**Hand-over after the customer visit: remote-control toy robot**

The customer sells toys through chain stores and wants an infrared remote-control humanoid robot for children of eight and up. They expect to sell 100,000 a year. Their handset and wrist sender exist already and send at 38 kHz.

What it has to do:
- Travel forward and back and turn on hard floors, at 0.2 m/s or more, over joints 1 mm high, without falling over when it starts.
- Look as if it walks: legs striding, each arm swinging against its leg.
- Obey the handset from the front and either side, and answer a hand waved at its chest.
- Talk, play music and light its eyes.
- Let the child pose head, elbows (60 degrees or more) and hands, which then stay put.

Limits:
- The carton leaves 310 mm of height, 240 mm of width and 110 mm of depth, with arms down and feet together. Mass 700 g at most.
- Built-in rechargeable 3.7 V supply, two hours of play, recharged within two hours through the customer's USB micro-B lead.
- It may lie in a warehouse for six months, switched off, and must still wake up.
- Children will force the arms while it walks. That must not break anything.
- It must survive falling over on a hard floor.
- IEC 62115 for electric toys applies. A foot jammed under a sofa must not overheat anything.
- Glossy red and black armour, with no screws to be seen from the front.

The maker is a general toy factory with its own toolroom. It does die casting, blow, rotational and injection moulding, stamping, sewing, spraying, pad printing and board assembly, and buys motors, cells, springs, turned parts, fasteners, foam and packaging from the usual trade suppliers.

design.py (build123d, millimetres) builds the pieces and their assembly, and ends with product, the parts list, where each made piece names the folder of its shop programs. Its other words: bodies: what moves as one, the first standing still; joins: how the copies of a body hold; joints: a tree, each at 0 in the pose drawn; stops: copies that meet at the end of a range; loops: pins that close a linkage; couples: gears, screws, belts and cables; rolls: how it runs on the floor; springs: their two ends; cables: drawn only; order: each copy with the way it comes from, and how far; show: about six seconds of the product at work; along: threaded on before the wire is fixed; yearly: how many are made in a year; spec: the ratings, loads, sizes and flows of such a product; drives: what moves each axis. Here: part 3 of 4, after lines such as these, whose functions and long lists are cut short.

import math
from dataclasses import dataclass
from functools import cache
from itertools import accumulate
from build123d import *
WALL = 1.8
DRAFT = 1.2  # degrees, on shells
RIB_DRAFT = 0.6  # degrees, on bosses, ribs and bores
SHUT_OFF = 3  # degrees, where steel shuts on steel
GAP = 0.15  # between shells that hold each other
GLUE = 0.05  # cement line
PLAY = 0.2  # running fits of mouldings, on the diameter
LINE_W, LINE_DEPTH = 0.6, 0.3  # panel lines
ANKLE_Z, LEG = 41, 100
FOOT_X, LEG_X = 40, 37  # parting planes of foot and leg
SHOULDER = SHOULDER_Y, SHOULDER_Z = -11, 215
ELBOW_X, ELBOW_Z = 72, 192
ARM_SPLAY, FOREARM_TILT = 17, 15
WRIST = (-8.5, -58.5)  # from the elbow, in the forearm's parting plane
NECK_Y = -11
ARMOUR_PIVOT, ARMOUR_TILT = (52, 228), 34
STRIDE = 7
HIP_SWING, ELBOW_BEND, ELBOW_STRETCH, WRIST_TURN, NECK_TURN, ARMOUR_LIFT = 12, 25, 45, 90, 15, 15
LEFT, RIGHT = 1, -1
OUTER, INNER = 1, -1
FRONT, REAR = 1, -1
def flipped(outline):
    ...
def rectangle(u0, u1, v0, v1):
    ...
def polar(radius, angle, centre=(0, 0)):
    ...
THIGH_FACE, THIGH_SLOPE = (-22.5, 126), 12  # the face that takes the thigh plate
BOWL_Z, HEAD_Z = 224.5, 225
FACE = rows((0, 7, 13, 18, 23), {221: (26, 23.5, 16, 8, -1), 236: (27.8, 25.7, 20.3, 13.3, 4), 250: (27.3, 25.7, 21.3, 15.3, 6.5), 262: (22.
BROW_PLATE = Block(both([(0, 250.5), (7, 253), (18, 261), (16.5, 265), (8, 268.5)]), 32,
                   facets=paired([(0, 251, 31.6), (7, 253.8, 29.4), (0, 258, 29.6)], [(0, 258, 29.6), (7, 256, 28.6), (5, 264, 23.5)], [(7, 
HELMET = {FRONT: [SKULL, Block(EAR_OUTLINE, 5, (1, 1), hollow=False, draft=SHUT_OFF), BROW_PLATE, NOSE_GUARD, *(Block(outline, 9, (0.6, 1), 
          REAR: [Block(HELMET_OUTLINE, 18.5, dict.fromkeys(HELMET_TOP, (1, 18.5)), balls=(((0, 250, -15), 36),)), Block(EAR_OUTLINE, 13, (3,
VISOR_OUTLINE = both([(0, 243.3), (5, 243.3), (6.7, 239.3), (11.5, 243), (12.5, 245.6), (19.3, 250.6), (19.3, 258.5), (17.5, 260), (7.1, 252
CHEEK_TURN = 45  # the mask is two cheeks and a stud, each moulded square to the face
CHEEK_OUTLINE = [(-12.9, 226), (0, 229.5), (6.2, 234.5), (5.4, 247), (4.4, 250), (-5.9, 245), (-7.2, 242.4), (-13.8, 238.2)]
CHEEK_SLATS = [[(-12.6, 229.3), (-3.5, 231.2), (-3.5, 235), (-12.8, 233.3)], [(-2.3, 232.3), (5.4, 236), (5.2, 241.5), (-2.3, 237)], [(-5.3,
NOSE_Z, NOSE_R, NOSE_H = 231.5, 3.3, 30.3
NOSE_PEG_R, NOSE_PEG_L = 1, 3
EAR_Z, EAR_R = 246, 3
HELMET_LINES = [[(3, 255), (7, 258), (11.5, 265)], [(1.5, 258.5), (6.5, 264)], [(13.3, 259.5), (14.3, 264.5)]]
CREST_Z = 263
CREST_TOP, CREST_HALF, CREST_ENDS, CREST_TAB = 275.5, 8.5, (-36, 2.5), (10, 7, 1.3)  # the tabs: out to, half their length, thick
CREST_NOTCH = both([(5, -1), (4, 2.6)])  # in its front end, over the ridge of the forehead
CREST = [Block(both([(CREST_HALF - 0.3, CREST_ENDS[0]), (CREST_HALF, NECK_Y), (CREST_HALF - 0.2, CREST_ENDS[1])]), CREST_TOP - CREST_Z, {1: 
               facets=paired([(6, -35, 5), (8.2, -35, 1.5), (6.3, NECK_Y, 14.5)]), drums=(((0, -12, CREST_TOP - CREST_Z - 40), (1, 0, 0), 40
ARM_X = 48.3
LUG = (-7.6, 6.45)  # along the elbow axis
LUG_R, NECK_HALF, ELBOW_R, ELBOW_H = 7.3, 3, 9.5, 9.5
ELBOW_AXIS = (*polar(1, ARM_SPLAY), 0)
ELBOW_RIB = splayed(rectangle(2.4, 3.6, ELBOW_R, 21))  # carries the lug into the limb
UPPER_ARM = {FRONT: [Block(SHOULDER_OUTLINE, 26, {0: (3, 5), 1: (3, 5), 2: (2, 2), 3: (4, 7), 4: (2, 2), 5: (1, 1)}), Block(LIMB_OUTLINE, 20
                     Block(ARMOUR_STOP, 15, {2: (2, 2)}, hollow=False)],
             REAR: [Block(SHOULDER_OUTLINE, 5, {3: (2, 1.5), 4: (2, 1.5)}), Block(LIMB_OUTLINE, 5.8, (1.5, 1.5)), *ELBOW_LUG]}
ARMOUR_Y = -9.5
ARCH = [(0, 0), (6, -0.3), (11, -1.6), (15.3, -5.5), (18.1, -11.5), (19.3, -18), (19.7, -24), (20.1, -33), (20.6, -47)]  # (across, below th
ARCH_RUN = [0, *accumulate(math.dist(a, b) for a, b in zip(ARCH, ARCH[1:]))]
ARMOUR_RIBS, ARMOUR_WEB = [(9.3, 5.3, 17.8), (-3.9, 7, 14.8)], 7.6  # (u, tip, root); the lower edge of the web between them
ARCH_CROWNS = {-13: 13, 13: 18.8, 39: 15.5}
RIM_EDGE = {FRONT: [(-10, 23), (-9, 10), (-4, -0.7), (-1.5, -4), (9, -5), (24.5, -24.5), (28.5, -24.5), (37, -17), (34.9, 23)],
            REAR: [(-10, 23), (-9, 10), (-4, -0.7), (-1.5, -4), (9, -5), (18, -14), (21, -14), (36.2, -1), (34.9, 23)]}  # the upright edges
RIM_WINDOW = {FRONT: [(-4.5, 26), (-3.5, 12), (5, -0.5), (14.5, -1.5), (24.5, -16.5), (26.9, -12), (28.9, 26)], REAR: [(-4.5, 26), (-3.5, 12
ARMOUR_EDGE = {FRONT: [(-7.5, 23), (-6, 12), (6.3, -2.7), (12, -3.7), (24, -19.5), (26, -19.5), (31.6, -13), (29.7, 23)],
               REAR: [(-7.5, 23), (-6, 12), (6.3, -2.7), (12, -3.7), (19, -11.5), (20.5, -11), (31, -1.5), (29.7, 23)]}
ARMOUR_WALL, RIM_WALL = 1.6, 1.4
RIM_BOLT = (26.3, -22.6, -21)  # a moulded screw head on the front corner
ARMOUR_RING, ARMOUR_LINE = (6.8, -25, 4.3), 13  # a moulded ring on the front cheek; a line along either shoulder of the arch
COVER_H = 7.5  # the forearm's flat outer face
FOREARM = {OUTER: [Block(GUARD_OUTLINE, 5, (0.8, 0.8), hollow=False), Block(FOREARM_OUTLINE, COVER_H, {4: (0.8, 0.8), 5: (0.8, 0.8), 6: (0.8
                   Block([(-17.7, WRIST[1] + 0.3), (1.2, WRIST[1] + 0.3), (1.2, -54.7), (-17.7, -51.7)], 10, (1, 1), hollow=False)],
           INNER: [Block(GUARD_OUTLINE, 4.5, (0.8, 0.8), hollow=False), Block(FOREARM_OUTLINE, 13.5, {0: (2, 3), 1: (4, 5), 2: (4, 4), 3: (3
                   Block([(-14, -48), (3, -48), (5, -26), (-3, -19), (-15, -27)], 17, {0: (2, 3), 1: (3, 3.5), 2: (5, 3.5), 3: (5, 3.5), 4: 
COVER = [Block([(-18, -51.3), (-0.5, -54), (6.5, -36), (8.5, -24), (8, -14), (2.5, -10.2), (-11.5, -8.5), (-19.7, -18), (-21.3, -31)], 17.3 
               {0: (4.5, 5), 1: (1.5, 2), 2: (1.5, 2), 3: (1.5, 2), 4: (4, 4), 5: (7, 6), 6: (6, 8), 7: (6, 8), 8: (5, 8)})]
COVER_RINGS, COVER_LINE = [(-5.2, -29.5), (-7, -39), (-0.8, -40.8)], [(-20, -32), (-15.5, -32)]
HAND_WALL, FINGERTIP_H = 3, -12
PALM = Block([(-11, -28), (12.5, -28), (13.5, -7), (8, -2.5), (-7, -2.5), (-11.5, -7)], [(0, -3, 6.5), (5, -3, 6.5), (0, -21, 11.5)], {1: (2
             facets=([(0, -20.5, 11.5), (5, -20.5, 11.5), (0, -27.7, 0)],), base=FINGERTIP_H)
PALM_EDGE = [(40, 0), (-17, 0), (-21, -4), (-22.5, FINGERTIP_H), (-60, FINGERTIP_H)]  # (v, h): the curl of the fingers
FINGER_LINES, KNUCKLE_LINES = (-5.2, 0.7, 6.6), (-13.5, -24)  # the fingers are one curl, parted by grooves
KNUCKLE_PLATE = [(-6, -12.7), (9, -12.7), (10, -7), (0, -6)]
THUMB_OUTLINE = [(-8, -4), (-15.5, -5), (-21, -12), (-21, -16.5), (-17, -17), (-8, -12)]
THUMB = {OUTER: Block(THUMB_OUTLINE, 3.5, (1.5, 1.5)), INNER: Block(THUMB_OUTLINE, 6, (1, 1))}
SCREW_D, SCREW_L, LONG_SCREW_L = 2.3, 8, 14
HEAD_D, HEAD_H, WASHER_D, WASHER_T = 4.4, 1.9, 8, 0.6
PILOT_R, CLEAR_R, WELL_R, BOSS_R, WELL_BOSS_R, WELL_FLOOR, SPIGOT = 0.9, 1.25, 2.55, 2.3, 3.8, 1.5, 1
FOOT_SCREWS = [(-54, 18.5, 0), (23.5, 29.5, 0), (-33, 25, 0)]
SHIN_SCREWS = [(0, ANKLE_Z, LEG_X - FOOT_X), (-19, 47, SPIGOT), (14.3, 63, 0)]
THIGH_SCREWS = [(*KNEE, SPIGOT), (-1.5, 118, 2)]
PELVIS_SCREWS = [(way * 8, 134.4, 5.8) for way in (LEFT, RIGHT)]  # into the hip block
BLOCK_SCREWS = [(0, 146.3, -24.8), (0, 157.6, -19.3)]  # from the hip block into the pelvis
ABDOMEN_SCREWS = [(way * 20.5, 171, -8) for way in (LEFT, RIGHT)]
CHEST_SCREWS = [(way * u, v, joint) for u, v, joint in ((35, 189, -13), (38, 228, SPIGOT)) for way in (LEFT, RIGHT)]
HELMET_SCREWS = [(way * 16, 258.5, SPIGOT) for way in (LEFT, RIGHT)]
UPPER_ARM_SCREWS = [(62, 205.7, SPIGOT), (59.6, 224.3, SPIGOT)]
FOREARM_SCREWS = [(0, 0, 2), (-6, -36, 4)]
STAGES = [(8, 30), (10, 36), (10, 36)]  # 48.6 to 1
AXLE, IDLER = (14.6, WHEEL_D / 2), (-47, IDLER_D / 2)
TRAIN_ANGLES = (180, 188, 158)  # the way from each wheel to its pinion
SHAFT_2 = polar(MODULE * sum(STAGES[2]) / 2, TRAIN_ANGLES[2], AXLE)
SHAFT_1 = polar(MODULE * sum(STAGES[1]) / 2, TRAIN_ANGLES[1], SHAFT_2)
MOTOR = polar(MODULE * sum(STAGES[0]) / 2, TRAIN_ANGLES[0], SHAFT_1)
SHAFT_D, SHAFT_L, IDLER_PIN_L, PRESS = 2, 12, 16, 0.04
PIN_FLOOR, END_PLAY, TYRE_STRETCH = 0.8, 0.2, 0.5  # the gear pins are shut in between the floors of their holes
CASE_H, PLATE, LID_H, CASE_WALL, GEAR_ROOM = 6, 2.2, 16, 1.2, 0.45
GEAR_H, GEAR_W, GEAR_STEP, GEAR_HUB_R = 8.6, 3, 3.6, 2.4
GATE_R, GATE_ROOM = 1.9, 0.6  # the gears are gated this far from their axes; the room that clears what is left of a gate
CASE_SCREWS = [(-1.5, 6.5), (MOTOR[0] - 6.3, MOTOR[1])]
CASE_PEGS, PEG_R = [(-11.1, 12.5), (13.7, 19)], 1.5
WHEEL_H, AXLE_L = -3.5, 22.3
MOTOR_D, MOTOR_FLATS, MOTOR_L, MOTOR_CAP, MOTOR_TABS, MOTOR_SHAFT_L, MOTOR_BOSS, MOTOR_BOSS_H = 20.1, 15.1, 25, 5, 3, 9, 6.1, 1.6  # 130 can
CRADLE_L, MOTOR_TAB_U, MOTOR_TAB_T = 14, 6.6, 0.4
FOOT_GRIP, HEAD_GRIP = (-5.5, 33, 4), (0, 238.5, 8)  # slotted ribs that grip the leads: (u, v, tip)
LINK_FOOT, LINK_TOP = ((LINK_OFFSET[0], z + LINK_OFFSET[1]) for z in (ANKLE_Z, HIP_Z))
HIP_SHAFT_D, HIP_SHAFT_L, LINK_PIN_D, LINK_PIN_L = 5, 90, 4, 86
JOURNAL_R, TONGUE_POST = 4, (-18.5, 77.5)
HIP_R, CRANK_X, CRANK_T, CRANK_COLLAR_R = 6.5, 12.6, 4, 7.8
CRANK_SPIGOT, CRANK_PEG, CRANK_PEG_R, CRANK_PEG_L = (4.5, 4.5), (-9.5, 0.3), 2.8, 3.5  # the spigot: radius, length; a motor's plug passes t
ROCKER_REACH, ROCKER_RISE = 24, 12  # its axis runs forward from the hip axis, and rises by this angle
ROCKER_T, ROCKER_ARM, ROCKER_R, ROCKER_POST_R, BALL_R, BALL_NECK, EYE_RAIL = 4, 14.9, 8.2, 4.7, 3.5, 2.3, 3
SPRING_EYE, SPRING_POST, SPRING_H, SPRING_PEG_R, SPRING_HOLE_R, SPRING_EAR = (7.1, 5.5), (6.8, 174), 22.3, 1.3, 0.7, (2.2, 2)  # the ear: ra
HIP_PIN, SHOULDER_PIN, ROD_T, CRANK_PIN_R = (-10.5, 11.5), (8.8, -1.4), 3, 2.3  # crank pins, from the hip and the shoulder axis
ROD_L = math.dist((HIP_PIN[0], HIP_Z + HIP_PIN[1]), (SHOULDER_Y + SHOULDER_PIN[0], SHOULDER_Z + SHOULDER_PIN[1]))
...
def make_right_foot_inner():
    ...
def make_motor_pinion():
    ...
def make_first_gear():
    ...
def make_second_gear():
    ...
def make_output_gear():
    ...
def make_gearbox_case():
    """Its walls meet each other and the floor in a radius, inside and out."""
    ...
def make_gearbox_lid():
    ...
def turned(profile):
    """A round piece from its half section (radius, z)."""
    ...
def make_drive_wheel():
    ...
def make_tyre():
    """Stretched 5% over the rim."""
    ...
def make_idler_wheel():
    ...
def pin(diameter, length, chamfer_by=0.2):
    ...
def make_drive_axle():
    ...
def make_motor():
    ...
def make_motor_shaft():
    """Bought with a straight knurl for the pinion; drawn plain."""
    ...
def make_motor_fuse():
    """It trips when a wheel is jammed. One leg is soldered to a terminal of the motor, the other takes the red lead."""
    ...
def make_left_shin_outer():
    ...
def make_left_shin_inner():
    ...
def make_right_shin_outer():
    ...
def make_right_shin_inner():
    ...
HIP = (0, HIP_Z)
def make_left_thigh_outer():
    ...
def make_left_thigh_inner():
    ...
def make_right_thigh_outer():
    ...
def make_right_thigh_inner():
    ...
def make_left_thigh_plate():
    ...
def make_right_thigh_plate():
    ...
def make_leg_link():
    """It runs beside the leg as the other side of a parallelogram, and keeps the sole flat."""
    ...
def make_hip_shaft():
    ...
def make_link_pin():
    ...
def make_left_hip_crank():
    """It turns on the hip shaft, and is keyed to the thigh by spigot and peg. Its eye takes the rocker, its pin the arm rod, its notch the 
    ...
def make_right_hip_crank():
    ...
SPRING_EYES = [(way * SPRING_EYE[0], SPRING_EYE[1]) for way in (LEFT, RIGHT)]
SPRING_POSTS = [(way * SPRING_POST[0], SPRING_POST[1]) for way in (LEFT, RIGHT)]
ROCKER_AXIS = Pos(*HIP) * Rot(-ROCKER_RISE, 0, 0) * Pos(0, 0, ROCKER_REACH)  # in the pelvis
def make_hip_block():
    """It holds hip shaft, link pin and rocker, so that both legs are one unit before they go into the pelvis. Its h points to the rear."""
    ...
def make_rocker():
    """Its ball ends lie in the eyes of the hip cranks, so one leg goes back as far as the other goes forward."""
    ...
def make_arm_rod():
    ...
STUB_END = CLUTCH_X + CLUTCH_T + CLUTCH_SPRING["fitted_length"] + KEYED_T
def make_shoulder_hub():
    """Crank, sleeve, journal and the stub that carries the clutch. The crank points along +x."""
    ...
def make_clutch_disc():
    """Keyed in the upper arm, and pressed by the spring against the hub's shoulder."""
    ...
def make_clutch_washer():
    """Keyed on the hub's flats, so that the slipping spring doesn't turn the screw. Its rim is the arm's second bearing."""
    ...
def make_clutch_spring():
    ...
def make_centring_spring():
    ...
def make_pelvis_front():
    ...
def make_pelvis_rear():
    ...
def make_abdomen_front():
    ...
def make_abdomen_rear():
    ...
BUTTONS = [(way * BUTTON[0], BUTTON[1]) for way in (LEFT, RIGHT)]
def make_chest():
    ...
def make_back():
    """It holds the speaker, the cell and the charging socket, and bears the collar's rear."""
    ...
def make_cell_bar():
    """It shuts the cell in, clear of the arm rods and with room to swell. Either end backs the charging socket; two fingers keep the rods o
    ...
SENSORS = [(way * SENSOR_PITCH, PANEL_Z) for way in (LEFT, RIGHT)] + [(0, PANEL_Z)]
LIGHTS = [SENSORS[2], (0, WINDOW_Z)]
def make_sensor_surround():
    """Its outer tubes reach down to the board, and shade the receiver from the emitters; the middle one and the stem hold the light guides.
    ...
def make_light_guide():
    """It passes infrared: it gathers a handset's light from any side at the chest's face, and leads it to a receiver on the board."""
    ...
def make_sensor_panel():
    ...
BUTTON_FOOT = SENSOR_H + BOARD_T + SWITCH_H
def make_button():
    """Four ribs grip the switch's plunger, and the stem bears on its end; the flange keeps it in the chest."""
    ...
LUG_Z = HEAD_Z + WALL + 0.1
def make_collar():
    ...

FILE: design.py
EYE_WINDOW = [(3, 245.5), (11, 247), (15, 250.5), (15, 254.5), (3, 249)]


def ear_bolts():
    return [rod((way * 20, EAR_Z, 0), (way, 0, 0), 2.4, EAR_R) & prism(rectangle(-30, 30, 230, 260), 0, 10) for way in (LEFT, RIGHT)]


def crest_slot(side):
    reach = NECK_Y - CREST_ENDS[0] + 3 if side == FRONT else CREST_ENDS[1] - NECK_Y + 0.1
    slot = prism(rectangle(-CREST_HALF - 0.1, CREST_HALF + 0.1, CREST_Z - 0.3, 278), -1, reach, -RIB_DRAFT)
    ridge = prism([(u, CREST_Z + v) for u, v in grown(CREST_NOTCH, -0.2)], 15, 30, -RIB_DRAFT)
    return slot - ridge if side == FRONT else slot


def helmet_openings(side):
    """For the neck, the crest's tabs and the nose stud's peg."""
    out, half, thick = CREST_TAB
    openings = [rod((0, HEAD_Z + WALL + 0.5, 0), (0, -1, 0), 20, NECK_R + PLAY / 2), notch(rectangle(-out - GATE_ROOM, out + GATE_ROOM, CREST_Z - 0.05, CREST_Z + thick + 0.05), half + 0.1)]
    return openings + [cone((0, NOSE_Z), NOSE_PEG_R + GAP, NOSE_H, NOSE_H - 3, RIB_DRAFT)] * (side == FRONT)


def helmet_ribs():
    """Rails for the crest's tabs, and the stops that the neck's lugs meet."""
    out, half, thick = NECK_LUG
    stop = out * math.sin(math.radians(NECK_TURN)) + half * math.cos(math.radians(NECK_TURN))
    return [feature for way in (LEFT, RIGHT) for feature in (rib(way * 8, way * 11.8, CREST_Z - 1.5, 275), rib(way * 7, way * 8.5, HEAD_Z, LUG_Z + thick, stop))]


def make_helmet_front():
    inside = [*screw_bosses(HELMET_SCREWS, False), *(tie(screw, 90 - way * 80, 1.4, 1.6) for screw, way in zip(HELMET_SCREWS, (LEFT, RIGHT))), *helmet_ribs(), tube(LAMP_SCREW, BOSS_R, PILOT_R, LAMP_H + BOARD_T), cone(LAMP_PEG, 0.95, LAMP_H, 40, RIB_DRAFT), lead_grip(*HEAD_GRIP)]
    with BuildPart() as helmet:
        add([*form(HELMET[FRONT]), *ear_bolts(), cone((0, NOSE_Z), NOSE_R + 1.3, NOSE_H + 2, NOSE_H - 2, RIB_DRAFT)])
        cut([cone((0, NOSE_Z), NOSE_R + GAP, NOSE_H, 40), *(panel_line(BROW_PLATE, [(way * u, v) for u, v in line]) for line in HELMET_LINES for way in (LEFT, RIGHT))])
        hollow_out(rooms(HELMET[FRONT]), inside)
        cut([*helmet_openings(FRONT), crest_slot(FRONT), *(prism(outline, 29, 12, RIB_DRAFT) for outline in (EYE_WINDOW, flipped(EYE_WINDOW)))])
    return helmet.part


def make_helmet_rear():
    with BuildPart() as helmet:
        add([*form(HELMET[REAR]), *ear_bolts()])
        cut([panel_line(HELMET[REAR][0], [(way * 6, 232), (way * 6, 260)]) for way in (LEFT, RIGHT)])
        hollow_out(rooms(HELMET[REAR]), screw_bosses(HELMET_SCREWS, True) + helmet_ribs())
        cut([*helmet_openings(REAR), crest_slot(REAR), *screw_holes(HELMET_SCREWS)])
    return across(helmet.part)


@cache
def over_face(above, turn=0):
    """All that lies less than that far above the helmet's face."""
    return Rot(0, -turn, 0) * flowing(FACE, -above)


CHEEK_H, VISOR_H = 21.6, 14.5  # where they end at the sides


def make_visor():
    with BuildPart() as visor:
        add(prism(VISOR_OUTLINE, VISOR_H, 40, -RIB_DRAFT) & over_face(1.1))
        cut([over_face(GLUE)])
    return visor.part


@cache
def make_left_cheek():
    with BuildPart() as cheek:
        add(prism(CHEEK_OUTLINE, CHEEK_H, 40, -RIB_DRAFT) & over_face(1.2, CHEEK_TURN))
        add([prism(slat, CHEEK_H + 0.3, 40, -RIB_DRAFT) & over_face(2.3, CHEEK_TURN) for slat in CHEEK_SLATS])
        cut([over_face(GLUE, CHEEK_TURN)])
    return cheek.part


def make_right_cheek():
    return other_hand(make_left_cheek())


def make_nose_stud():
    """Its peg passes through the helmet, so that the gate on the peg's end stands free and out of sight."""
    return turned([(0, -NOSE_PEG_L), (NOSE_PEG_R - 0.25, -NOSE_PEG_L), (NOSE_PEG_R - 0.05, 0.4 - NOSE_PEG_L), (NOSE_PEG_R, 0), (NOSE_R, 0), (NOSE_R - 0.03, 2.2), (NOSE_R - 1, 3), (0, 3.2)])


def crest_notch():
    return along_v(CREST_NOTCH, CREST_ENDS[0] - 15, CREST_ENDS[0] + 2.5)


def make_crest():
    out, half, thick = CREST_TAB
    with BuildPart() as crest:
        add([*form(CREST), prism(rectangle(-out, out, NECK_Y - half, NECK_Y + half), 0, thick)])
        cut([panel_line(CREST[0], [(way * 3, CREST_ENDS[0] + 2), (way * 3.5, CREST_ENDS[1] - 2)]) for way in (LEFT, RIGHT)])
        hollow_out([*form(CREST, 1.5), crest_notch()])
    return crest.part


# ================================================================ arm
def pivot_boss(side):
    return PIVOT_REACH - 2.7 - side * ARMOUR_Y


def upper_arm_form(side, wall=0):
    return form(UPPER_ARM[side], wall)


def upper_arm_openings(side):
    bore = rod(Vector(ELBOW_X, ELBOW_Z) - Vector(ELBOW_AXIS) * 50, ELBOW_AXIS, 100, JOURNAL_R)
    if side == REAR:
        return [bore]
    return [bore, cradle(ARM_X - 15, CLUTCH_X, SHOULDER_Z, -SHOULDER_Y, HUB_R), cradle(CLUTCH_X + 1, CLUTCH_X + 6, SHOULDER_Z, -SHOULDER_Y, CLUTCH_SPRING["outer"] / 2 + 0.3),
            cradle(STUB_END - KEYED_T - 0.5, STUB_END + 0.5, SHOULDER_Z, -SHOULDER_Y, (KEYED_D + PLAY) / 2)]


def pivot_hole(side, more=0):
    return cone(ARMOUR_PIVOT, PIVOT_R + GLUE + more, pivot_boss(side) - PIVOT_L + 2 - more, 40)


@cache
def upper_arm_half(side):
    half_w, far, bearing = CLUTCH_W / 2, CLUTCH_X + CLUTCH_T, (STUB_END - KEYED_T + 0.2, STUB_END - 0.2)
    inside = [*screw_bosses(UPPER_ARM_SCREWS, side == REAR), cone(ARMOUR_PIVOT, 3, max(pivot_boss(side) - PIVOT_L + 0.5, 0), 40, RIB_DRAFT), prism(ELBOW_RIB, 0, 30, RIB_DRAFT)]
    if side == FRONT:  # seat of the clutch washer, and pocket of the clutch disc
        inside += [*(tie(screw, angle, 1.4, 1.4) for screw, angle in zip(UPPER_ARM_SCREWS, (245, 45))), rib(*bearing, SHOULDER_Z - half_w - 1, SHOULDER_Z + half_w + 1),
                   rib(far + 0.25, far + 1.6, SHOULDER_Z - half_w - 1, SHOULDER_Z + half_w + 1), rib(ARM_X, far + 1, SHOULDER_Z - 0.7, SHOULDER_Z + 0.7, half_w - SHOULDER_Y + 0.1),
                   *(rib(ARM_X, far + 1.6, *sorted((SHOULDER_Z + way * (half_w + 0.22), SHOULDER_Z + way * (half_w + 1.5)))) for way in (1, -1))]
    else:
        inside += [rib(CLUTCH_X + 0.3, far - 0.3, SHOULDER_Z - 3, SHOULDER_Z + 3, SHOULDER_Y + half_w + 0.1), keeper(*bearing, SHOULDER_Z, -SHOULDER_Y, (KEYED_D + PLAY) / 2, 8)]
    with BuildPart() as half:
        add([*upper_arm_form(side), cone(ARMOUR_PIVOT, 2.9, pivot_boss(side), 0, RIB_DRAFT)])
        hollow_out(rooms(UPPER_ARM[side]), inside)
        if side == REAR:
            add(keeper(ARM_X + 0.3, ARM_X + WALL - 0.1, SHOULDER_Z, -SHOULDER_Y, HUB_R, 0))
        cut([*upper_arm_openings(side), pivot_hole(side)] + (screw_holes(UPPER_ARM_SCREWS) if side == REAR else []))
    return half.part


def make_left_upper_arm_front():
    return upper_arm_half(FRONT)


def make_left_upper_arm_rear():
    return across(upper_arm_half(REAR))


def make_right_upper_arm_front():
    return other_hand(upper_arm_half(FRONT))


def make_right_upper_arm_rear():
    return other_hand(across(upper_arm_half(REAR)))


@cache
def arch(wall):
    """All that lies under the shoulder armour's outer face, moved in by wall. u runs down the shoulder, v backward."""
    before, after = [(-ARCH[1][0], ARCH[1][1]), *ARCH], [*ARCH[1:], ARCH[-1]]
    half = [tuple(Vector(p) - Vector(a[1] - b[1], b[0] - a[0]).normalized() * wall)[:2] for a, p, b in zip(before, ARCH, after)]
    curves = [Edge.make_spline([(u, v, crown + h) for v, h in [(-v, h) for v, h in half[:0:-1]] + half], parameters=[way * s for way, run in ((-1, ARCH_RUN[:0:-1]), (1, ARCH_RUN)) for s in run]) for u, crown in ARCH_CROWNS.items()]
    return Solid.make_loft([Wire([curve, Edge.make_line(curve @ 1, curve @ 0)]) for curve in curves])


def cheeks(edge):
    """An outline drawn through the armour: the rear cheek is shorter, to clear the elbow."""
    return fused([along_v(edge[FRONT], -60, 0), along_v(edge[REAR], 0, 60)])


@cache
def make_left_shoulder_armour():
    with BuildPart() as armour:
        add(arch(0) & cheeks(ARMOUR_EDGE))
        cut([arch(ARMOUR_WALL), rod(ARMOUR_RING, (0, 1, 0), 10, 2.3) - rod(ARMOUR_RING, (0, 1, 0), 10, 2.3 - LINE_W) - arch(0.2)])
        cut([prism(rectangle(-2, 27, way * ARMOUR_LINE - LINE_W / 2, way * ARMOUR_LINE + LINE_W / 2), 5, 25) - arch(LINE_DEPTH) for way in (1, -1)])
        add([prism(rectangle(u, u + 1.3, -4, 4), low, top, RIB_DRAFT) for u, low, top in ARMOUR_RIBS])  # they stop it, down and lifted
        add(prism(rectangle(ARMOUR_RIBS[1][0] + 0.5, ARMOUR_RIBS[0][0] + 0.5, -0.6, 0.6), ARMOUR_WEB, 25, RIB_DRAFT) & arch(ARMOUR_WALL / 2))
    return armour.part


def make_right_shoulder_armour():
    return other_hand(make_left_shoulder_armour())


def rim_bore(way):
    return rod((0, way * 16, 0), (0, way, 0), 70, PIVOT_R + PLAY / 2)


@cache
def make_left_armour_rim():
    with BuildPart() as rim:
        add([arch(-RIM_WALL) & cheeks(RIM_EDGE), rod(RIM_BOLT, (0, 1, 0), 4, 2.3)])
        cut([Pos(RIM_BOLT) * Solid.make_box(u, 1, h, Plane((-u / 2, -0.5, -h / 2))) for u, h in ((2.8, 0.7), (0.7, 2.8))])
        cut([arch(-GLUE)])
        cut([cheeks(RIM_WINDOW), rim_bore(1), rim_bore(-1)])
    return rim.part


def make_right_armour_rim():
    return other_hand(make_left_armour_rim())


def make_armour_pivot():
    return turned([(0, -PIVOT_L), (PIVOT_R - 0.3, -PIVOT_L), (PIVOT_R - 0.1, -PIVOT_L + 0.4), (PIVOT_R, 0), (3.3, 0), (3.2, 1), (2.7, 1.5), (1.5, 1.5), (1.4, 0.9), (0, 0.9)])


def forearm_form(side, wall=0):
    return [*form(FOREARM[side], wall), cone((0, 0), ELBOW_R - wall, -bool(wall), ELBOW_H - wall, -DRAFT)]


def forearm_openings(side):
    """The slot for the upper arm, whose ends stop the elbow, the wrist's bore, and holes for the cover's pegs."""
    stretched, bent = 90 + FOREARM_TILT - ELBOW_STRETCH, 90 + FOREARM_TILT + ELBOW_BEND
    rear, front = polar(NECK_HALF, stretched - 90), polar(NECK_HALF, bent + 90)
    openings = [notch([rear, polar(16, stretched, rear), polar(16, bent, front), front], ELBOW_H - WALL, SHUT_OFF), rod((WRIST[0], WRIST[1] + WALL + 0.5, 0), (0, -1, 0), 20, WRIST_R + PLAY / 2)]
    return openings + ([cone(at, PEG_R + GLUE, COVER_H - 3, COVER_H + 0.1) for at in COVER_PEGS] if side == OUTER else [])


WRIST_FLANGE = (WALL + RING_GAP, WALL + RING_GAP + WRIST_TAB[2])


@cache
def forearm_half(side):
    stops = [rib(WRIST[0] + way * 5.7, WRIST[0] + way * 10, WRIST[1] + 1, WRIST[1] + WRIST_FLANGE[1], WRIST_TAB[1] + 0.02) for way in (1, -1)] if side == OUTER else []
    with BuildPart() as half:
        add([*forearm_form(side), cone((0, 0), 6, ELBOW_H, ELBOW_H + 1.3, -30)])
        hollow_out([*rooms(FOREARM[side]), round_room((0, 0), ELBOW_R - WALL, ELBOW_H - WALL, 0.4)], screw_bosses(FOREARM_SCREWS, side == INNER, journal=True) + stops)
        slot, *bores = forearm_openings(side)
        cut([slot - cone((0, 0), 5, -2, 20), *bores] + (screw_holes(FOREARM_SCREWS) if side == INNER else []))
    return half.part


def make_left_forearm_outer():
    return forearm_half(OUTER)


def make_left_forearm_inner():
    return across(forearm_half(INNER))


def make_right_forearm_outer():
    return across(forearm_half(OUTER))


def make_right_forearm_inner():
    return forearm_half(INNER)

@cache
def make_left_forearm_cover():
    with BuildPart() as cover:
        add(form(COVER))
        cut([panel_line(COVER[0], COVER_LINE), *(ring_line(COVER[0], at, 1.4) for at in COVER_RINGS)])
        hollow_out(rooms(COVER), [cone(at, PEG_R - 0.03, -WALL, 20, RIB_DRAFT) for at in COVER_PEGS])
    return cover.part


def make_right_forearm_cover():
    return across(make_left_forearm_cover())


def under_palm():
    return along_u([*PALM_EDGE, (PALM_EDGE[-1][0], -60), (PALM_EDGE[0][0], -60)])


def hand_pockets(more=0):
    """They core out the thumb and the wrist peg."""
    return [prism(grown(THUMB_OUTLINE, more - 2.2), 1.5 + more, -8, RIB_DRAFT), prism(grown(rectangle(-1.2, 1.2, -2.5, WRIST_FLANGE[0] - 0.3), more), 1.8 + more, -7, RIB_DRAFT)]


@cache
def make_left_hand():
    """Curled fingers and thumb on a flanged peg; the tab on the flange stops the wrist."""
    (low, high), (out, half, _) = WRIST_FLANGE, WRIST_TAB
    with BuildPart() as hand:
        add([lump(PALM), raised(PALM, KNUCKLE_PLATE, 0.6)])
        cut([*(panel_line(PALM, [(u, KNUCKLE_LINES[0]), (u, -30)], start=FINGERTIP_H - 1) for u in FINGER_LINES), *(panel_line(PALM, [(-13, v), (15, v)]) for v in KNUCKLE_LINES)])
        cut([lump(PALM, HAND_WALL), under_palm()])
        add([lump(THUMB[OUTER]), lump(THUMB[INNER]).mirror(Plane.XY)])
        add(Rot(-90, 0, 0) * turned([(0, -4.2), (6, -3.8), (6, -0.25), (WRIST_R, -0.1), (WRIST_R, low - 0.05), (5.2, low + 0.05), (5.2, high - 0.15), (0, high + 0.15)]))
        add(prism(rectangle(-half, half, low + 0.15, high - 0.25), -out, -4.2, RIB_DRAFT))
        cut(hand_pockets())
    return hand.part


def make_right_hand():
    return across(make_left_hand())


# ================================================================ boards and bought parts
def board(size, holes, ears=()):
    """A bare board with its parts' side up; y is the height above its lower edge."""
    half, bottom, top = size
    with BuildPart() as part:
        with BuildSketch():
            with Locations((0, (top - bottom) / 2)):
                RectangleRounded(2 * half, top - bottom, 1)
            for u, v in ears:
                with Locations((math.copysign(half + EAR / 2 - 1, u), v - bottom)):
                    Rectangle(EAR + 2, 2 * EAR_HALF)
            for u, v, radius in holes:
                with Locations((u, v - bottom)):
                    Circle(radius, mode=Mode.SUBTRACT)
        extrude(amount=BOARD_T)
    return part.part


def make_main_board():
    return board(MAIN_BOARD, [(*at, BOARD_HOLE_R) for at in MAIN_SCREWS], MAIN_SCREWS)


def make_sensor_board():
    return board(SENSOR_BOARD, [(*at, BOARD_HOLE_R) for at in SENSOR_SCREWS])


def make_lamp_board():
    return board(LAMP_BOARD, [(*LAMP_SCREW, BOARD_HOLE_R), (*LAMP_PEG, LAMP_PEG_HOLE_R)])


def tapping_screw(length, washer=False):
    r, head = SCREW_D / 2, HEAD_D / 2
    flange = [(WASHER_D / 2, 0), (WASHER_D / 2, WASHER_T), (head, WASHER_T)] if washer else [(head, 0)]
    with BuildPart() as screw:
        add(turned([(0, -length), (0.25, -length), (r, 0.8 * SCREW_D - length), (r, 0), *flange, (head, 1.1), (1.45, HEAD_H), (0, HEAD_H)]))
        with Locations((0, 0, HEAD_H)), PolarLocations(0, 2, angular_range=180):
            Box(2.2, 0.5, 2, mode=Mode.SUBTRACT)  # cross recess
    return screw.part


@cache
def make_screw():
    return tapping_screw(SCREW_L)


def make_crank_screw():
    return tapping_screw(LONG_SCREW_L)


def make_clutch_screw():
    return tapping_screw(SCREW_L, washer=True)


def make_gear_pin():
    return pin(SHAFT_D, SHAFT_L)


def make_idler_pin():
    return pin(SHAFT_D, IDLER_PIN_L)


def foam_ring(joint):
    """At its free thickness."""
    bore, outer = RINGS[joint]
    with BuildPart() as ring:
        Cylinder(outer / 2, RING_T)
        Cylinder(bore / 2, RING_T, mode=Mode.SUBTRACT)
    return ring.part


def make_neck_ring():
    return foam_ring("Neck")


def make_elbow_ring():
    return foam_ring("Elbow")


def make_wrist_ring():
    return foam_ring("Wrist")


def make_cell():
    """The protection board lies under the tape at its +x end."""
    length, width, thick = CELL
    with BuildPart() as cell:
        with Locations((-2, 0, thick / 2)):
            Box(length - 4, width, thick)
        fillet(cell.edges().filter_by(Axis.X), 0.3 * thick)
        with Locations((length / 2 - 2, 0, thick / 2)):
            Box(4, width - 1.5, 3.6)
    return cell.part


def make_cell_pad():
    with BuildPart() as pad:
        Box(*PAD, align=(Align.CENTER, Align.CENTER, Align.MIN))
    return pad.part


def make_speaker():
    r = SPEAKER_D / 2
    return turned([(0, -SPEAKER_T), (6.7, -SPEAKER_T), (6.7, -3.1), (11.3, -3.1), (11.7, -1.1), (r, -1.1), (r, 0), (r - 2, 0), (r - 2, -0.4), (4.9, -1.8), (0, -0.7)])


def make_charging_socket():
    """USB micro-B, with its solder tags in a potted block."""
    thick, width, length = SOCKET_SIZE
    with BuildPart() as socket:
        Box(thick + 2.4, width + 2.5, SOCKET_BLOCK, align=(Align.CENTER, Align.CENTER, Align.MAX))
        Box(thick, width, length, align=(Align.CENTER, Align.CENTER, Align.MIN))
        with Locations((0, 0, length)):
            Box(1.85, 6.9, 7, mode=Mode.SUBTRACT)
        with Locations((0.3, 0, length / 2 - 0.5)):
            Box(0.6, 5, length - 1)  # tongue
    return socket.part


def push_switch():
    with BuildPart() as switch:
        Box(*SWITCH_SIZE, align=(Align.CENTER, Align.CENTER, Align.MIN))
        cut([prism(grown(PLUNGER_OUTLINE, 0.05), 2.7 - SWITCH_TRAVEL, SWITCH_H)])
    return switch.part


def plunger():
    with BuildPart() as part:
        add(prism(PLUNGER_OUTLINE, 2.7, SWITCH_H))
        chamfer(part.edges().group_by(Axis.Z)[-1], 0.15)
    return part.part


def make_power_switch():
    return push_switch()


def make_power_plunger():
    return plunger()


def make_mode_switch():
    return push_switch()


def make_mode_plunger():
    return plunger()


def make_infrared_emitter():
    """A 3 mm LED on its black stand-off."""
    (diameter, height), dome = STAND_OFF, STAND_OFF[1] + 3.8
    with BuildPart() as emitter:
        add([cone((0, 0), diameter / 2, 0, height), cone((0, 0), 1.5, 0, dome)])
        with Locations((0, 0, dome)):
            Sphere(1.5)
    return emitter.part


def make_infrared_receiver():
    """Its lens lies on the origin."""
    width, length, height = RECEIVER
    with BuildPart() as receiver:
        with Locations((0, RECEIVER_LENS)):
            Box(width, length, height - 1.4, align=(Align.CENTER, Align.CENTER, Align.MIN))
            with GridLocations(width + 1.4, 2.54, 2, 2):
                Box(1.6, 0.5, 0.3, align=(Align.CENTER, Align.CENTER, Align.MIN))  # terminals
        with Locations((0, 0, height - 1.4)):
            Sphere(1.4)
    return receiver.part


def plug_body(poles, series, tight=0):
    """What goes into a header: the housing, and the rib that keys it."""
    half, front, rear = poles * series["pitch"] / 2 + series["ends"] - 0.55 + tight / 2, series["front"] + 0.6, series["rear"]
    return prism([(-half, front), (half, front), (half, rear - 0.6), (0.6, rear - 0.6), (0.6, rear), (-0.6, rear), (-0.6, rear - 0.6), (-half, rear - 0.6)], 1.2, series["top"])


def plug_outline(poles, series):
    half = poles * series["pitch"] / 2 + series["ends"]
    return rectangle(-half, half, series["front"], series["rear"])


def header(lead):
    poles, _, _, series = PLUGS[lead]
    with BuildPart() as part:
        add(prism(plug_outline(poles, series), 0, series["high"]))
        cut([plug_body(poles, series)])
    return part.part


def plug(lead):
    poles, _, _, series = PLUGS[lead]
    with BuildPart() as part:
        add([plug_body(poles, series, PRESS), prism(plug_outline(poles, series), series["top"] - 1, series["top"])])
    return part.part


def make_two_pin_header():
    return header(MOTOR_LEADS[0])


def make_two_pin_plug():
    return plug(MOTOR_LEADS[0])


def make_charger_header():
    return header("charger")


def make_charger_plug():
    return plug("charger")


def make_speaker_header():
    return header("speaker")


def make_speaker_plug():
    return plug("speaker")


def make_lamp_header():
    return header("lamps")


def make_lamp_plug():
    return plug("lamps")


def make_cell_header():
    return header("cell")


def make_cell_plug():
    return plug("cell")


def make_sensor_header():
    return header("sensor")


def make_sensor_plug():
    return plug("sensor")


SIDE = Plane((0, 0, 0), x_dir=(0, 1, 0), z_dir=(1, 0, 0)).location  # u backward, v up, h to the robot's left
FACING = Plane.XZ.location  # u to the robot's left, v up, h forward
SIDES = {LEFT: "Left", RIGHT: "Right"}
BODY = Pos(0, 0, -LEG * (1 - math.cos(math.radians(STRIDE))))
TORSO, HEAD = BODY * FACING, BODY * Pos(0, NECK_Y, 0) * FACING


def toward(way):
    """Turns a piece's +z to +h or to -h."""
    return Rot(90 - 90 * way, 0, 0)


def swung(axis, angle):
    return BODY * Pos(0, *axis) * Rot(angle, 0, 0) * Pos(0, -axis[0], -axis[1])


def rod_ends(hip):
    """The two pins of an arm rod, as (y, z), at that angle of the hip."""
    low = polar(math.hypot(*HIP_PIN), bearing_of((0, 0), HIP_PIN) + hip, HIP)
    throw, span = math.hypot(*SHOULDER_PIN), math.dist(low, SHOULDER)
    return low, polar(throw, bearing_of(SHOULDER, low) + math.degrees(math.acos((throw**2 + span**2 - ROD_L**2) / (2 * throw * span))), SHOULDER)


def arm_swing(hip):
    return bearing_of(SHOULDER, rod_ends(hip)[1]) - bearing_of((0, 0), SHOULDER_PIN)


def rocker_tilt(hip):
    return math.degrees(math.asin(-ROCKER_REACH * tan(hip) / ROCKER_ARM))


def meshed(phase, stage):
    """The angle of a stage's wheel when a tooth of its pinion stands at phase."""
    pinion, wheel = STAGES[stage]
    return TRAIN_ANGLES[stage] + 180 / wheel - (phase - TRAIN_ANGLES[stage] - 180) * pinion / wheel


def each(place):
    return {way: place(way) for way in SIDES}


PHASES = list(accumulate(range(len(STAGES)), meshed, initial=0))
FEET = each(lambda way: Pos(way * FOOT_X, way * LEG * math.sin(math.radians(STRIDE)), 0) * SIDE)
LEGS = each(lambda way: swung(HIP, way * STRIDE) * Pos(way * LEG_X, 0, 0) * SIDE)
PLATES = each(lambda way: swung(HIP, way * STRIDE) * Pos(way * LEG_X, *THIGH_FACE) * Rot(-THIGH_SLOPE, 0, 0) * FACING)
LINKS = each(lambda way: FEET[way] * Pos(*LINK_FOOT) * Rot(0, 0, way * STRIDE))
CRANKS = each(lambda way: swung(HIP, way * STRIDE) * Pos(way * CRANK_X, *HIP) * SIDE)
RODS = each(lambda way: BODY * Pos(way * (CRANK_X - (ROD_T + PLAY) / 2), *rod_ends(way * STRIDE)[0]) * SIDE * Rot(0, 0, bearing_of(*rod_ends(way * STRIDE))))
ARMS = each(lambda way: swung(SHOULDER, arm_swing(way * STRIDE)))
SHOULDERS = each(lambda way: ARMS[way] * Pos(0, *SHOULDER) * SIDE * toward(way))  # z is the distance from the robot's middle
HUBS = each(lambda way: ARMS[way] * Pos(way * CRANK_X, *SHOULDER) * SIDE * Rot(0, 0, bearing_of((0, 0), SHOULDER_PIN)) * toward(way))
ARMOURS = each(lambda way: ARMS[way] * Pos(way * ARMOUR_PIVOT[0], ARMOUR_Y, ARMOUR_PIVOT[1]) * Rot(0, way * ARMOUR_TILT, 0))
FOREARMS = each(lambda way: ARMS[way] * Pos(way * ELBOW_X, 0, ELBOW_Z) * Rot(0, -way * ARM_SPLAY, 0) * Rot(-FOREARM_TILT, 0, 0) * SIDE)
HANDS = each(lambda way: FOREARMS[way] * Pos(*WRIST))
ROCKER = TORSO * ROCKER_AXIS * Rot(0, 0, rocker_tilt(STRIDE))
SPRING_ENDS = [((ROCKER * Pos(*eye)).position + Vector(0, 0, SPRING_HOLE_R), (TORSO * Pos(*post, SPRING_H)).position + Vector(0, 0, SPRING_PEG_R)) for eye, post in zip(SPRING_EYES, SPRING_POSTS)]
SPRINGS = [Plane((eye + post) / 2, z_dir=eye - post).location * Pos(0, 0, -CENTRING_SPRING["fitted_length"] / 2) for eye, post in SPRING_ENDS]
MAIN = TORSO * Pos(0, MAIN_BOARD[1], MAIN_H) * Rot(0, 180, 0)
SENSOR = TORSO * Pos(0, SENSOR_BOARD[1], SENSOR_H)
LAMPS = HEAD * Pos(0, LAMP_BOARD[1], LAMP_H)
SOCKETS = {lead: MAIN * Pos(x, y, BOARD_T) for lead, (_, x, y, _) in PLUGS.items()}
SENSOR_TOP = SENSOR_H + BOARD_T
FUSE = (MOTOR[0] + MOTOR_TAB_U + MOTOR_TAB_T / 2, MOTOR[1], CASE_H - MOTOR_L - MOTOR_TABS / 2 - 0.2)


def seated(frame, screws, way):
    """Screws in their wells, which open toward way."""
    return [frame * Pos(u, v, way * (joint + WELL_FLOOR)) * toward(way) for u, v, joint in screws]


def by_side(seat, places):
    return {f"{name} {seat}": places(way) for way, name in SIDES.items()}


SCREWS = {**by_side("gearbox", lambda way: [FEET[way] * Pos(*at, LID_H + PLATE) for at in CASE_SCREWS]),
          **by_side("foot", lambda way: seated(FEET[way], FOOT_SCREWS, -way)),
          **by_side("shin", lambda way: seated(LEGS[way], SHIN_SCREWS, -way)),
          **by_side("thigh", lambda way: seated(LEGS[way], THIGH_SCREWS, -way)),
          **by_side("upper arm", lambda way: seated(ARMS[way] * FACING, [(way * u, v, joint) for u, v, joint in UPPER_ARM_SCREWS], REAR)),
          **by_side("forearm", lambda way: seated(FOREARMS[way], FOREARM_SCREWS, -way)),
          "hip block": seated(TORSO, BLOCK_SCREWS, REAR), "pelvis": seated(TORSO, PELVIS_SCREWS, REAR), "abdomen": seated(TORSO, ABDOMEN_SCREWS, REAR), "back": seated(TORSO, CHEST_SCREWS, REAR), "helmet": seated(HEAD, HELMET_SCREWS, REAR),
          "sensor board": [TORSO * Pos(*at, SENSOR_H) * toward(REAR) for at in SENSOR_SCREWS],
          "main board": [TORSO * Pos(*at, MAIN_H - BOARD_T) * toward(REAR) for at in MAIN_SCREWS],
          "cell bar": [TORSO * Pos(*at, BAR_END_T - BAR_H) for at in BAR_SCREWS],
          "lamp board": [HEAD * Pos(*LAMP_SCREW, LAMP_H) * toward(REAR)]}

if __name__ == "__main__":
    assembly = Compound(children=[
        TORSO * make_chest(),  # Chest-1
        TORSO * make_back(),  # Back-1
        TORSO * make_abdomen_front(),  # Abdomen front-1
        TORSO * make_abdomen_rear(),  # Abdomen rear-1
        TORSO * make_pelvis_front(),  # Pelvis front-1
        TORSO * make_pelvis_rear(),  # Pelvis rear-1
        TORSO * make_sensor_surround(),  # Sensor surround-1
        TORSO * make_sensor_panel(),  # Sensor panel-1
        *[TORSO * Pos(*at, BUTTON_FOOT) * Rot(0, 0, turn) * make_button() for at, turn in zip(BUTTONS, (0, 180))],  # Button
        BODY * make_collar(),  # Collar-1
        BODY * Pos(0, NECK_Y, HEAD_Z - RING_GAP / 2) * make_neck_ring(),  # Neck ring-1
        HEAD * make_helmet_front(),  # Helmet front-1
        HEAD * make_helmet_rear(),  # Helmet rear-1
        HEAD * make_visor(),  # Visor-1
        HEAD * Rot(0, CHEEK_TURN, 0) * make_left_cheek(),  # Left cheek-1
        HEAD * Rot(0, -CHEEK_TURN, 0) * make_right_cheek(),  # Right cheek-1
        HEAD * Pos(0, NOSE_Z, NOSE_H) * make_nose_stud(),  # Nose stud-1
        BODY * Pos(0, 0, CREST_Z) * make_crest(),  # Crest-1
        FEET[LEFT] * make_left_foot_outer(),  # Left foot outer-1
        FEET[LEFT] * make_left_foot_inner(),  # Left foot inner-1
        FEET[RIGHT] * make_right_foot_outer(),  # Right foot outer-1
        FEET[RIGHT] * make_right_foot_inner(),  # Right foot inner-1
        *[foot * make_gearbox_case() for foot in FEET.values()],  # Gearbox case
        *[foot * make_gearbox_lid() for foot in FEET.values()],  # Gearbox lid
        *[foot * Pos(*MOTOR, CASE_H) * make_motor() for foot in FEET.values()],  # Motor
        *[foot * Pos(*MOTOR, CASE_H) * make_motor_shaft() for foot in FEET.values()],  # Motor shaft
        *[foot * Pos(*FUSE) * make_motor_fuse() for foot in FEET.values()],  # Motor fuse
        *[foot * Pos(*MOTOR, GEAR_H) * make_motor_pinion() for foot in FEET.values()],  # Motor pinion
        *[foot * Pos(*SHAFT_1, GEAR_H) * Rot(0, 0, PHASES[1]) * make_first_gear() for foot in FEET.values()],  # First gear
        *[foot * Pos(*SHAFT_2, GEAR_H) * Rot(0, 0, PHASES[2]) * make_second_gear() for foot in FEET.values()],  # Second gear
        *[foot * Pos(*AXLE, GEAR_H) * Rot(0, 0, PHASES[3]) * make_output_gear() for foot in FEET.values()],  # Output gear
        *[foot * Pos(*at, CASE_H + PIN_FLOOR) * make_gear_pin() for foot in FEET.values() for at in (SHAFT_1, SHAFT_2)],  # Gear pin
        *[foot * Pos(*AXLE, WHEEL_H) * make_drive_axle() for foot in FEET.values()],  # Drive axle
        *[foot * Pos(*AXLE, WHEEL_H) * make_drive_wheel() for foot in FEET.values()],  # Drive wheel
        *[foot * Pos(*AXLE, WHEEL_H + 1) * make_tyre() for foot in FEET.values()],  # Tyre
        *[foot * Pos(*IDLER) * make_idler_wheel() for foot in FEET.values()],  # Idler wheel
        *[foot * Pos(*IDLER, -IDLER_PIN_L / 2) * make_idler_pin() for foot in FEET.values()],  # Idler pin
        LEGS[LEFT] * make_left_shin_outer(),  # Left shin outer-1
        LEGS[LEFT] * make_left_shin_inner(),  # Left shin inner-1
        LEGS[RIGHT] * make_right_shin_outer(),  # Right shin outer-1
        LEGS[RIGHT] * make_right_shin_inner(),  # Right shin inner-1
        LEGS[LEFT] * make_left_thigh_outer(),  # Left thigh outer-1
        LEGS[LEFT] * make_left_thigh_inner(),  # Left thigh inner-1
        LEGS[RIGHT] * make_right_thigh_outer(),  # Right thigh outer-1
        LEGS[RIGHT] * make_right_thigh_inner(),  # Right thigh inner-1
        PLATES[LEFT] * make_left_thigh_plate(),  # Left thigh plate-1
        PLATES[RIGHT] * make_right_thigh_plate(),  # Right thigh plate-1
        *[place * make_leg_link() for place in LINKS.values()],  # Leg link
        TORSO * Rot(0, 180, 0) * make_hip_block(),  # Hip block-1
        BODY * Pos(-HIP_SHAFT_L / 2, *HIP) * SIDE * make_hip_shaft(),  # Hip shaft-1
        BODY * Pos(-LINK_PIN_L / 2, *LINK_TOP) * SIDE * make_link_pin(),  # Link pin-1
        CRANKS[LEFT] * make_left_hip_crank(),  # Left hip crank-1
        CRANKS[RIGHT] * make_right_hip_crank(),  # Right hip crank-1
        ROCKER * make_rocker(),  # Rocker-1
        *[place * make_centring_spring() for place in SPRINGS],  # Centring spring
        *[place * make_arm_rod() for place in RODS.values()],  # Arm rod
        *[place * make_shoulder_hub() for place in HUBS.values()],  # Shoulder hub
        *[place * Pos(0, 0, CLUTCH_X) * make_clutch_disc() for place in SHOULDERS.values()],  # Clutch disc
        *[place * Pos(0, 0, CLUTCH_X + CLUTCH_T) * make_clutch_spring() for place in SHOULDERS.values()],  # Clutch spring
        *[place * Pos(0, 0, STUB_END - KEYED_T - CRANK_X) * make_clutch_washer() for place in HUBS.values()],  # Clutch washer
        *[place * Pos(0, 0, STUB_END) * make_clutch_screw() for place in SHOULDERS.values()],  # Clutch screw
        ARMS[LEFT] * FACING * make_left_upper_arm_front(),  # Left upper arm front-1
        ARMS[LEFT] * FACING * make_left_upper_arm_rear(),  # Left upper arm rear-1
        ARMS[RIGHT] * FACING * make_right_upper_arm_front(),  # Right upper arm front-1
        ARMS[RIGHT] * FACING * make_right_upper_arm_rear(),  # Right upper arm rear-1
        ARMOURS[LEFT] * make_left_shoulder_armour(),  # Left shoulder armour-1
        ARMOURS[RIGHT] * make_right_shoulder_armour(),  # Right shoulder armour-1
        ARMOURS[LEFT] * make_left_armour_rim(),  # Left armour rim-1
        ARMOURS[RIGHT] * make_right_armour_rim(),  # Right armour rim-1
        *[place * FACING * toward(side) * Pos(0, 0, PIVOT_REACH) * make_armour_pivot() for place in ARMOURS.values() for side in (FRONT, REAR)],  # Armour pivot
        FOREARMS[LEFT] * make_left_forearm_outer(),  # Left forearm outer-1
        FOREARMS[LEFT] * make_left_forearm_inner(),  # Left forearm inner-1
        FOREARMS[RIGHT] * make_right_forearm_outer(),  # Right forearm outer-1
        FOREARMS[RIGHT] * make_right_forearm_inner(),  # Right forearm inner-1
        FOREARMS[LEFT] * Pos(0, 0, COVER_H) * make_left_forearm_cover(),  # Left forearm cover-1
        FOREARMS[RIGHT] * Pos(0, 0, -COVER_H) * make_right_forearm_cover(),  # Right forearm cover-1
        *[place * Pos(0, 0, way * (LUG[1] + RING_GAP / 2)) * make_elbow_ring() for way, place in FOREARMS.items()],  # Elbow ring
        HANDS[LEFT] * make_left_hand(),  # Left hand-1
        HANDS[RIGHT] * make_right_hand(),  # Right hand-1
        *[place * Pos(0, WALL + RING_GAP / 2) * FACING * make_wrist_ring() for place in HANDS.values()],  # Wrist ring
        MAIN * make_main_board(),  # Main board-1
        SENSOR * make_sensor_board(),  # Sensor board-1
        LAMPS * make_lamp_board(),  # Lamp board-1
        TORSO * Pos(*BUTTONS[0], SENSOR_TOP) * make_power_switch(),  # Power switch-1
        TORSO * Pos(*BUTTONS[0], SENSOR_TOP) * make_power_plunger(),  # Power plunger-1
        TORSO * Pos(*BUTTONS[1], SENSOR_TOP) * make_mode_switch(),  # Mode switch-1
        TORSO * Pos(*BUTTONS[1], SENSOR_TOP) * make_mode_plunger(),  # Mode plunger-1
        *[TORSO * Pos(*at, SENSOR_TOP) * make_infrared_emitter() for at in SENSORS[:2]],  # Infrared emitter
        *[TORSO * Pos(*at, SENSOR_TOP) * make_infrared_receiver() for at in LIGHTS],  # Infrared receiver
        *[TORSO * Pos(*at, LIGHT_SEAT) * make_light_guide() for at in LIGHTS],  # Light guide
        *[SOCKETS[lead] * make_two_pin_header() for lead in MOTOR_LEADS],  # Two-pin header
        *[SOCKETS[lead] * make_two_pin_plug() for lead in MOTOR_LEADS],  # Two-pin plug
        SOCKETS["charger"] * make_charger_header(),  # Charger header-1
        SOCKETS["charger"] * make_charger_plug(),  # Charger plug-1
        SOCKETS["speaker"] * make_speaker_header(),  # Speaker header-1
        SOCKETS["speaker"] * make_speaker_plug(),  # Speaker plug-1
        SOCKETS["lamps"] * make_lamp_header(),  # Lamp header-1
        SOCKETS["lamps"] * make_lamp_plug(),  # Lamp plug-1
        SOCKETS["cell"] * make_cell_header(),  # Cell header-1
        SOCKETS["cell"] * make_cell_plug(),  # Cell plug-1
        SOCKETS["sensor"] * make_sensor_header(),  # Sensor header-1
        SOCKETS["sensor"] * make_sensor_plug(),  # Sensor plug-1
        TORSO * Pos(0, CELL_Z, -CELL_H) * toward(REAR) * make_cell(),  # Cell-1
        *[TORSO * Pos(way * PAD_U, CELL_Z, -CELL_H - CELL[2]) * toward(REAR) * make_cell_pad() for way in SIDES],  # Cell pad
        TORSO * Pos(0, CELL_Z, -BAR_H) * toward(REAR) * make_cell_bar(),  # Cell bar-1
        TORSO * Pos(0, CELL_Z, -SPEAKER_H) * toward(REAR) * make_speaker(),  # Speaker-1
        TORSO * Pos(*SOCKET, -SOCKET_H) * toward(REAR) * make_charging_socket(),  # Charging socket-1
        *[place * make_screw() for places in SCREWS.values() for place in places],  # Screw

        *[place * Pos(*CRANK_PEG, way * CRANK_T) * toward(-way) * make_crank_screw() for way, place in CRANKS.items()],  # Crank screw
    ])


# ================================================================ product
RED, BLACK = "#e01010 plastic", "#1c1c1c plastic"
ACETAL = "acetal (POM)"
MOULDED = [  # material, finish, pieces, and those that come as a left and a right one
    ("ABS", RED, "Chest, Back, Pelvis front, Pelvis rear, Button, Crest", "shin outer, shin inner, thigh plate, shoulder armour, forearm cover"),
    ("ABS", BLACK, "Abdomen front, Abdomen rear, Sensor surround, Collar, Helmet front, Helmet rear, Armour pivot, Cell bar",
     "foot outer, foot inner, thigh outer, thigh inner, upper arm front, upper arm rear, armour rim, forearm outer, forearm inner, hand"),
    ("ABS", "#20a0d8 plastic", "Sensor panel", ""), ("ABS", "silver paint", "Nose stud", "cheek"), ("PC", "#20261f plastic", "Visor, Light guide", ""),
    (ACETAL, "white plastic", "Gearbox case, Gearbox lid, Motor pinion, First gear, Second gear, Output gear, Leg link, Hip block, Rocker, Arm rod, Shoulder hub, Clutch disc, Clutch washer", "hip crank"),
    (ACETAL, BLACK, "Drive wheel, Idler wheel", ""), ("TPE", "black rubber", "Tyre", "")]
MADE = {**{name: (material, finish) for material, finish, single, handed in MOULDED
           for name in [*single.split(", "), *(f"{side} {piece}" for piece in handed.split(", ") if piece for side in SIDES.values())]},
        "Drive axle": ("cold-heading steel C10C", "nickel"), "Clutch spring": ("spring steel", "steel"), "Centring spring": ("spring steel", "steel"),
        **{f"{name} board": ("FR4", "green") for name in ("Main", "Sensor", "Lamp")}}
MOTOR_NAME = "toy DC motor, 130 can, brushed, 3.7 V, 13000 rpm, knurled shaft, suppressed by 100 nF"
SWITCHES = {"Power": "self-locking", "Mode": "momentary"}  # under the left and the right button
CONNECTORS = {"left motor": "Two-pin", "right motor": "Two-pin", "charger": "Charger", "speaker": "Speaker", "lamps": "Lamp", "cell": "Cell", "sensor": "Sensor"}
BOUGHT = {
    "Screw": {"bought": f"TAPPING {SCREW_D}x{SCREW_L}"}, "Crank screw": {"bought": f"TAPPING {SCREW_D}x{LONG_SCREW_L}"},
    "Clutch screw": {"bought": f"washer-head tapping screw {SCREW_D} x {SCREW_L}", "material": "steel", "finish": "zinc steel", "grams": 0.6,
                     "threads": [{"male": True, "d": SCREW_D, "pitch": -1, "from": [0, 0, 0], "to": [0, 0, -SCREW_L]}]},
    **{name: {"bought": f"hardened and ground shaft {diameter} x {length}, h8", "material": "stainless steel 420", "finish": "steel", "grams": grams}
       for name, diameter, length, grams in (("Hip shaft", HIP_SHAFT_D, HIP_SHAFT_L, 13.6), ("Link pin", LINK_PIN_D, LINK_PIN_L, 8.3))},
    "Gear pin": {"bought": f"ISO2338 {SHAFT_D}x{SHAFT_L}"}, "Idler pin": {"bought": f"ISO2338 {SHAFT_D}x{IDLER_PIN_L}"},
    **{f"{joint} ring": {"bought": f"microcellular polyurethane foam washer {bore} x {outer} x {RING_T}, 0.1 MPa at 30%", "material": "foam", "finish": "black plastic"} for joint, (bore, outer) in RINGS.items()},
    "Motor": {"bought": MOTOR_NAME, "material": "steel", "finish": "zinc steel", "grams": 16.6}, "Motor shaft": {"bought": MOTOR_NAME, "material": "steel", "finish": "steel", "grams": 0.27},
    "Motor fuse": {"bought": "resettable fuse, radial, 16 V, holds 0.4 A, trips at 0.8 A", "material": "epoxy", "finish": "yellow plastic", "grams": 0.3},
    **{f"{name} {part}": {"bought": f"push switch 5.8 x 5.8, {action}, two poles, 2.5 N, 30 V 0.1 A", "material": "PA6", "finish": "black plastic", "grams": grams}
       for name, action in SWITCHES.items() for part, grams in (("switch", 0.3), ("plunger", 0.05))},
    "Infrared emitter": {"bought": "infrared LED 3 mm, 940 nm, 100 mA, on a black stand-off 4 x 8", "material": "epoxy", "finish": "#101018 plastic", "grams": 0.35},
    "Infrared receiver": {"bought": "infrared receiver module IRM-H638T, 38 kHz, 2.7 to 5.5 V, top view, surface mount", "material": "epoxy", "finish": "#101018 plastic", "grams": 0.15},
    **{f"{CONNECTORS[lead]} {part}": {"bought": f"{series['name']} {part}, {pins} pins, {series['amps']} A", "material": "PA6", "finish": "white plastic", "grams": 0.05 * pins}
       for lead, (pins, _, _, series) in PLUGS.items() for part in ("header", "plug")},
    "Cell": {"bought": "lithium polymer pouch cell 603450, 3.7 V, 1200 mAh, with protection board and thermistor", "material": "aluminium laminate", "finish": "aluminium", "grams": 21},
    "Cell pad": {"bought": "double-sided foam tape 4 x 26 x 1", "material": "foam", "finish": "dark grey plastic", "grams": 0.02},
    "Speaker": {"bought": "mylar-cone toy speaker, 28 mm, 8 ohm, 0.5 W", "material": "steel", "finish": "zinc steel", "grams": 5.5},
    "Charging socket": {"bought": "USB micro-B socket with solder tags, 5 V 1.8 A", "material": "brass", "finish": "nickel", "grams": 0.8}}
X, Y, Z = [1, 0, 0], [0, 1, 0], [0, 0, 1]
TO_REAR, TO_FRONT = Y, [0, -1, 0]


def point(frame, *at):
    return list((frame * Pos(*at)).position)


def heading(frame, *way):
    return list((Vector(point(frame, *way)) - frame.position).normalized())


def screws(seat):
    owners = [owner for owner, places in SCREWS.items() for _ in places]
    return [f"Screw-{k}" for k, owner in enumerate(owners, 1) if owner == seat]


def put(copies, way=None, travel=0, **more):
    return {"put": [copies] if isinstance(copies, str) else copies, **({"from": way, "travel": travel} if way else {}), **more}


def group(name, *steps):
    return {"group": name, "steps": list(steps)}


def hinge(name, on, moves, at, axis, **more):
    return {"name": name, "type": "hinge", "on": on, "moves": moves, "at": at, "axis": axis, **more}
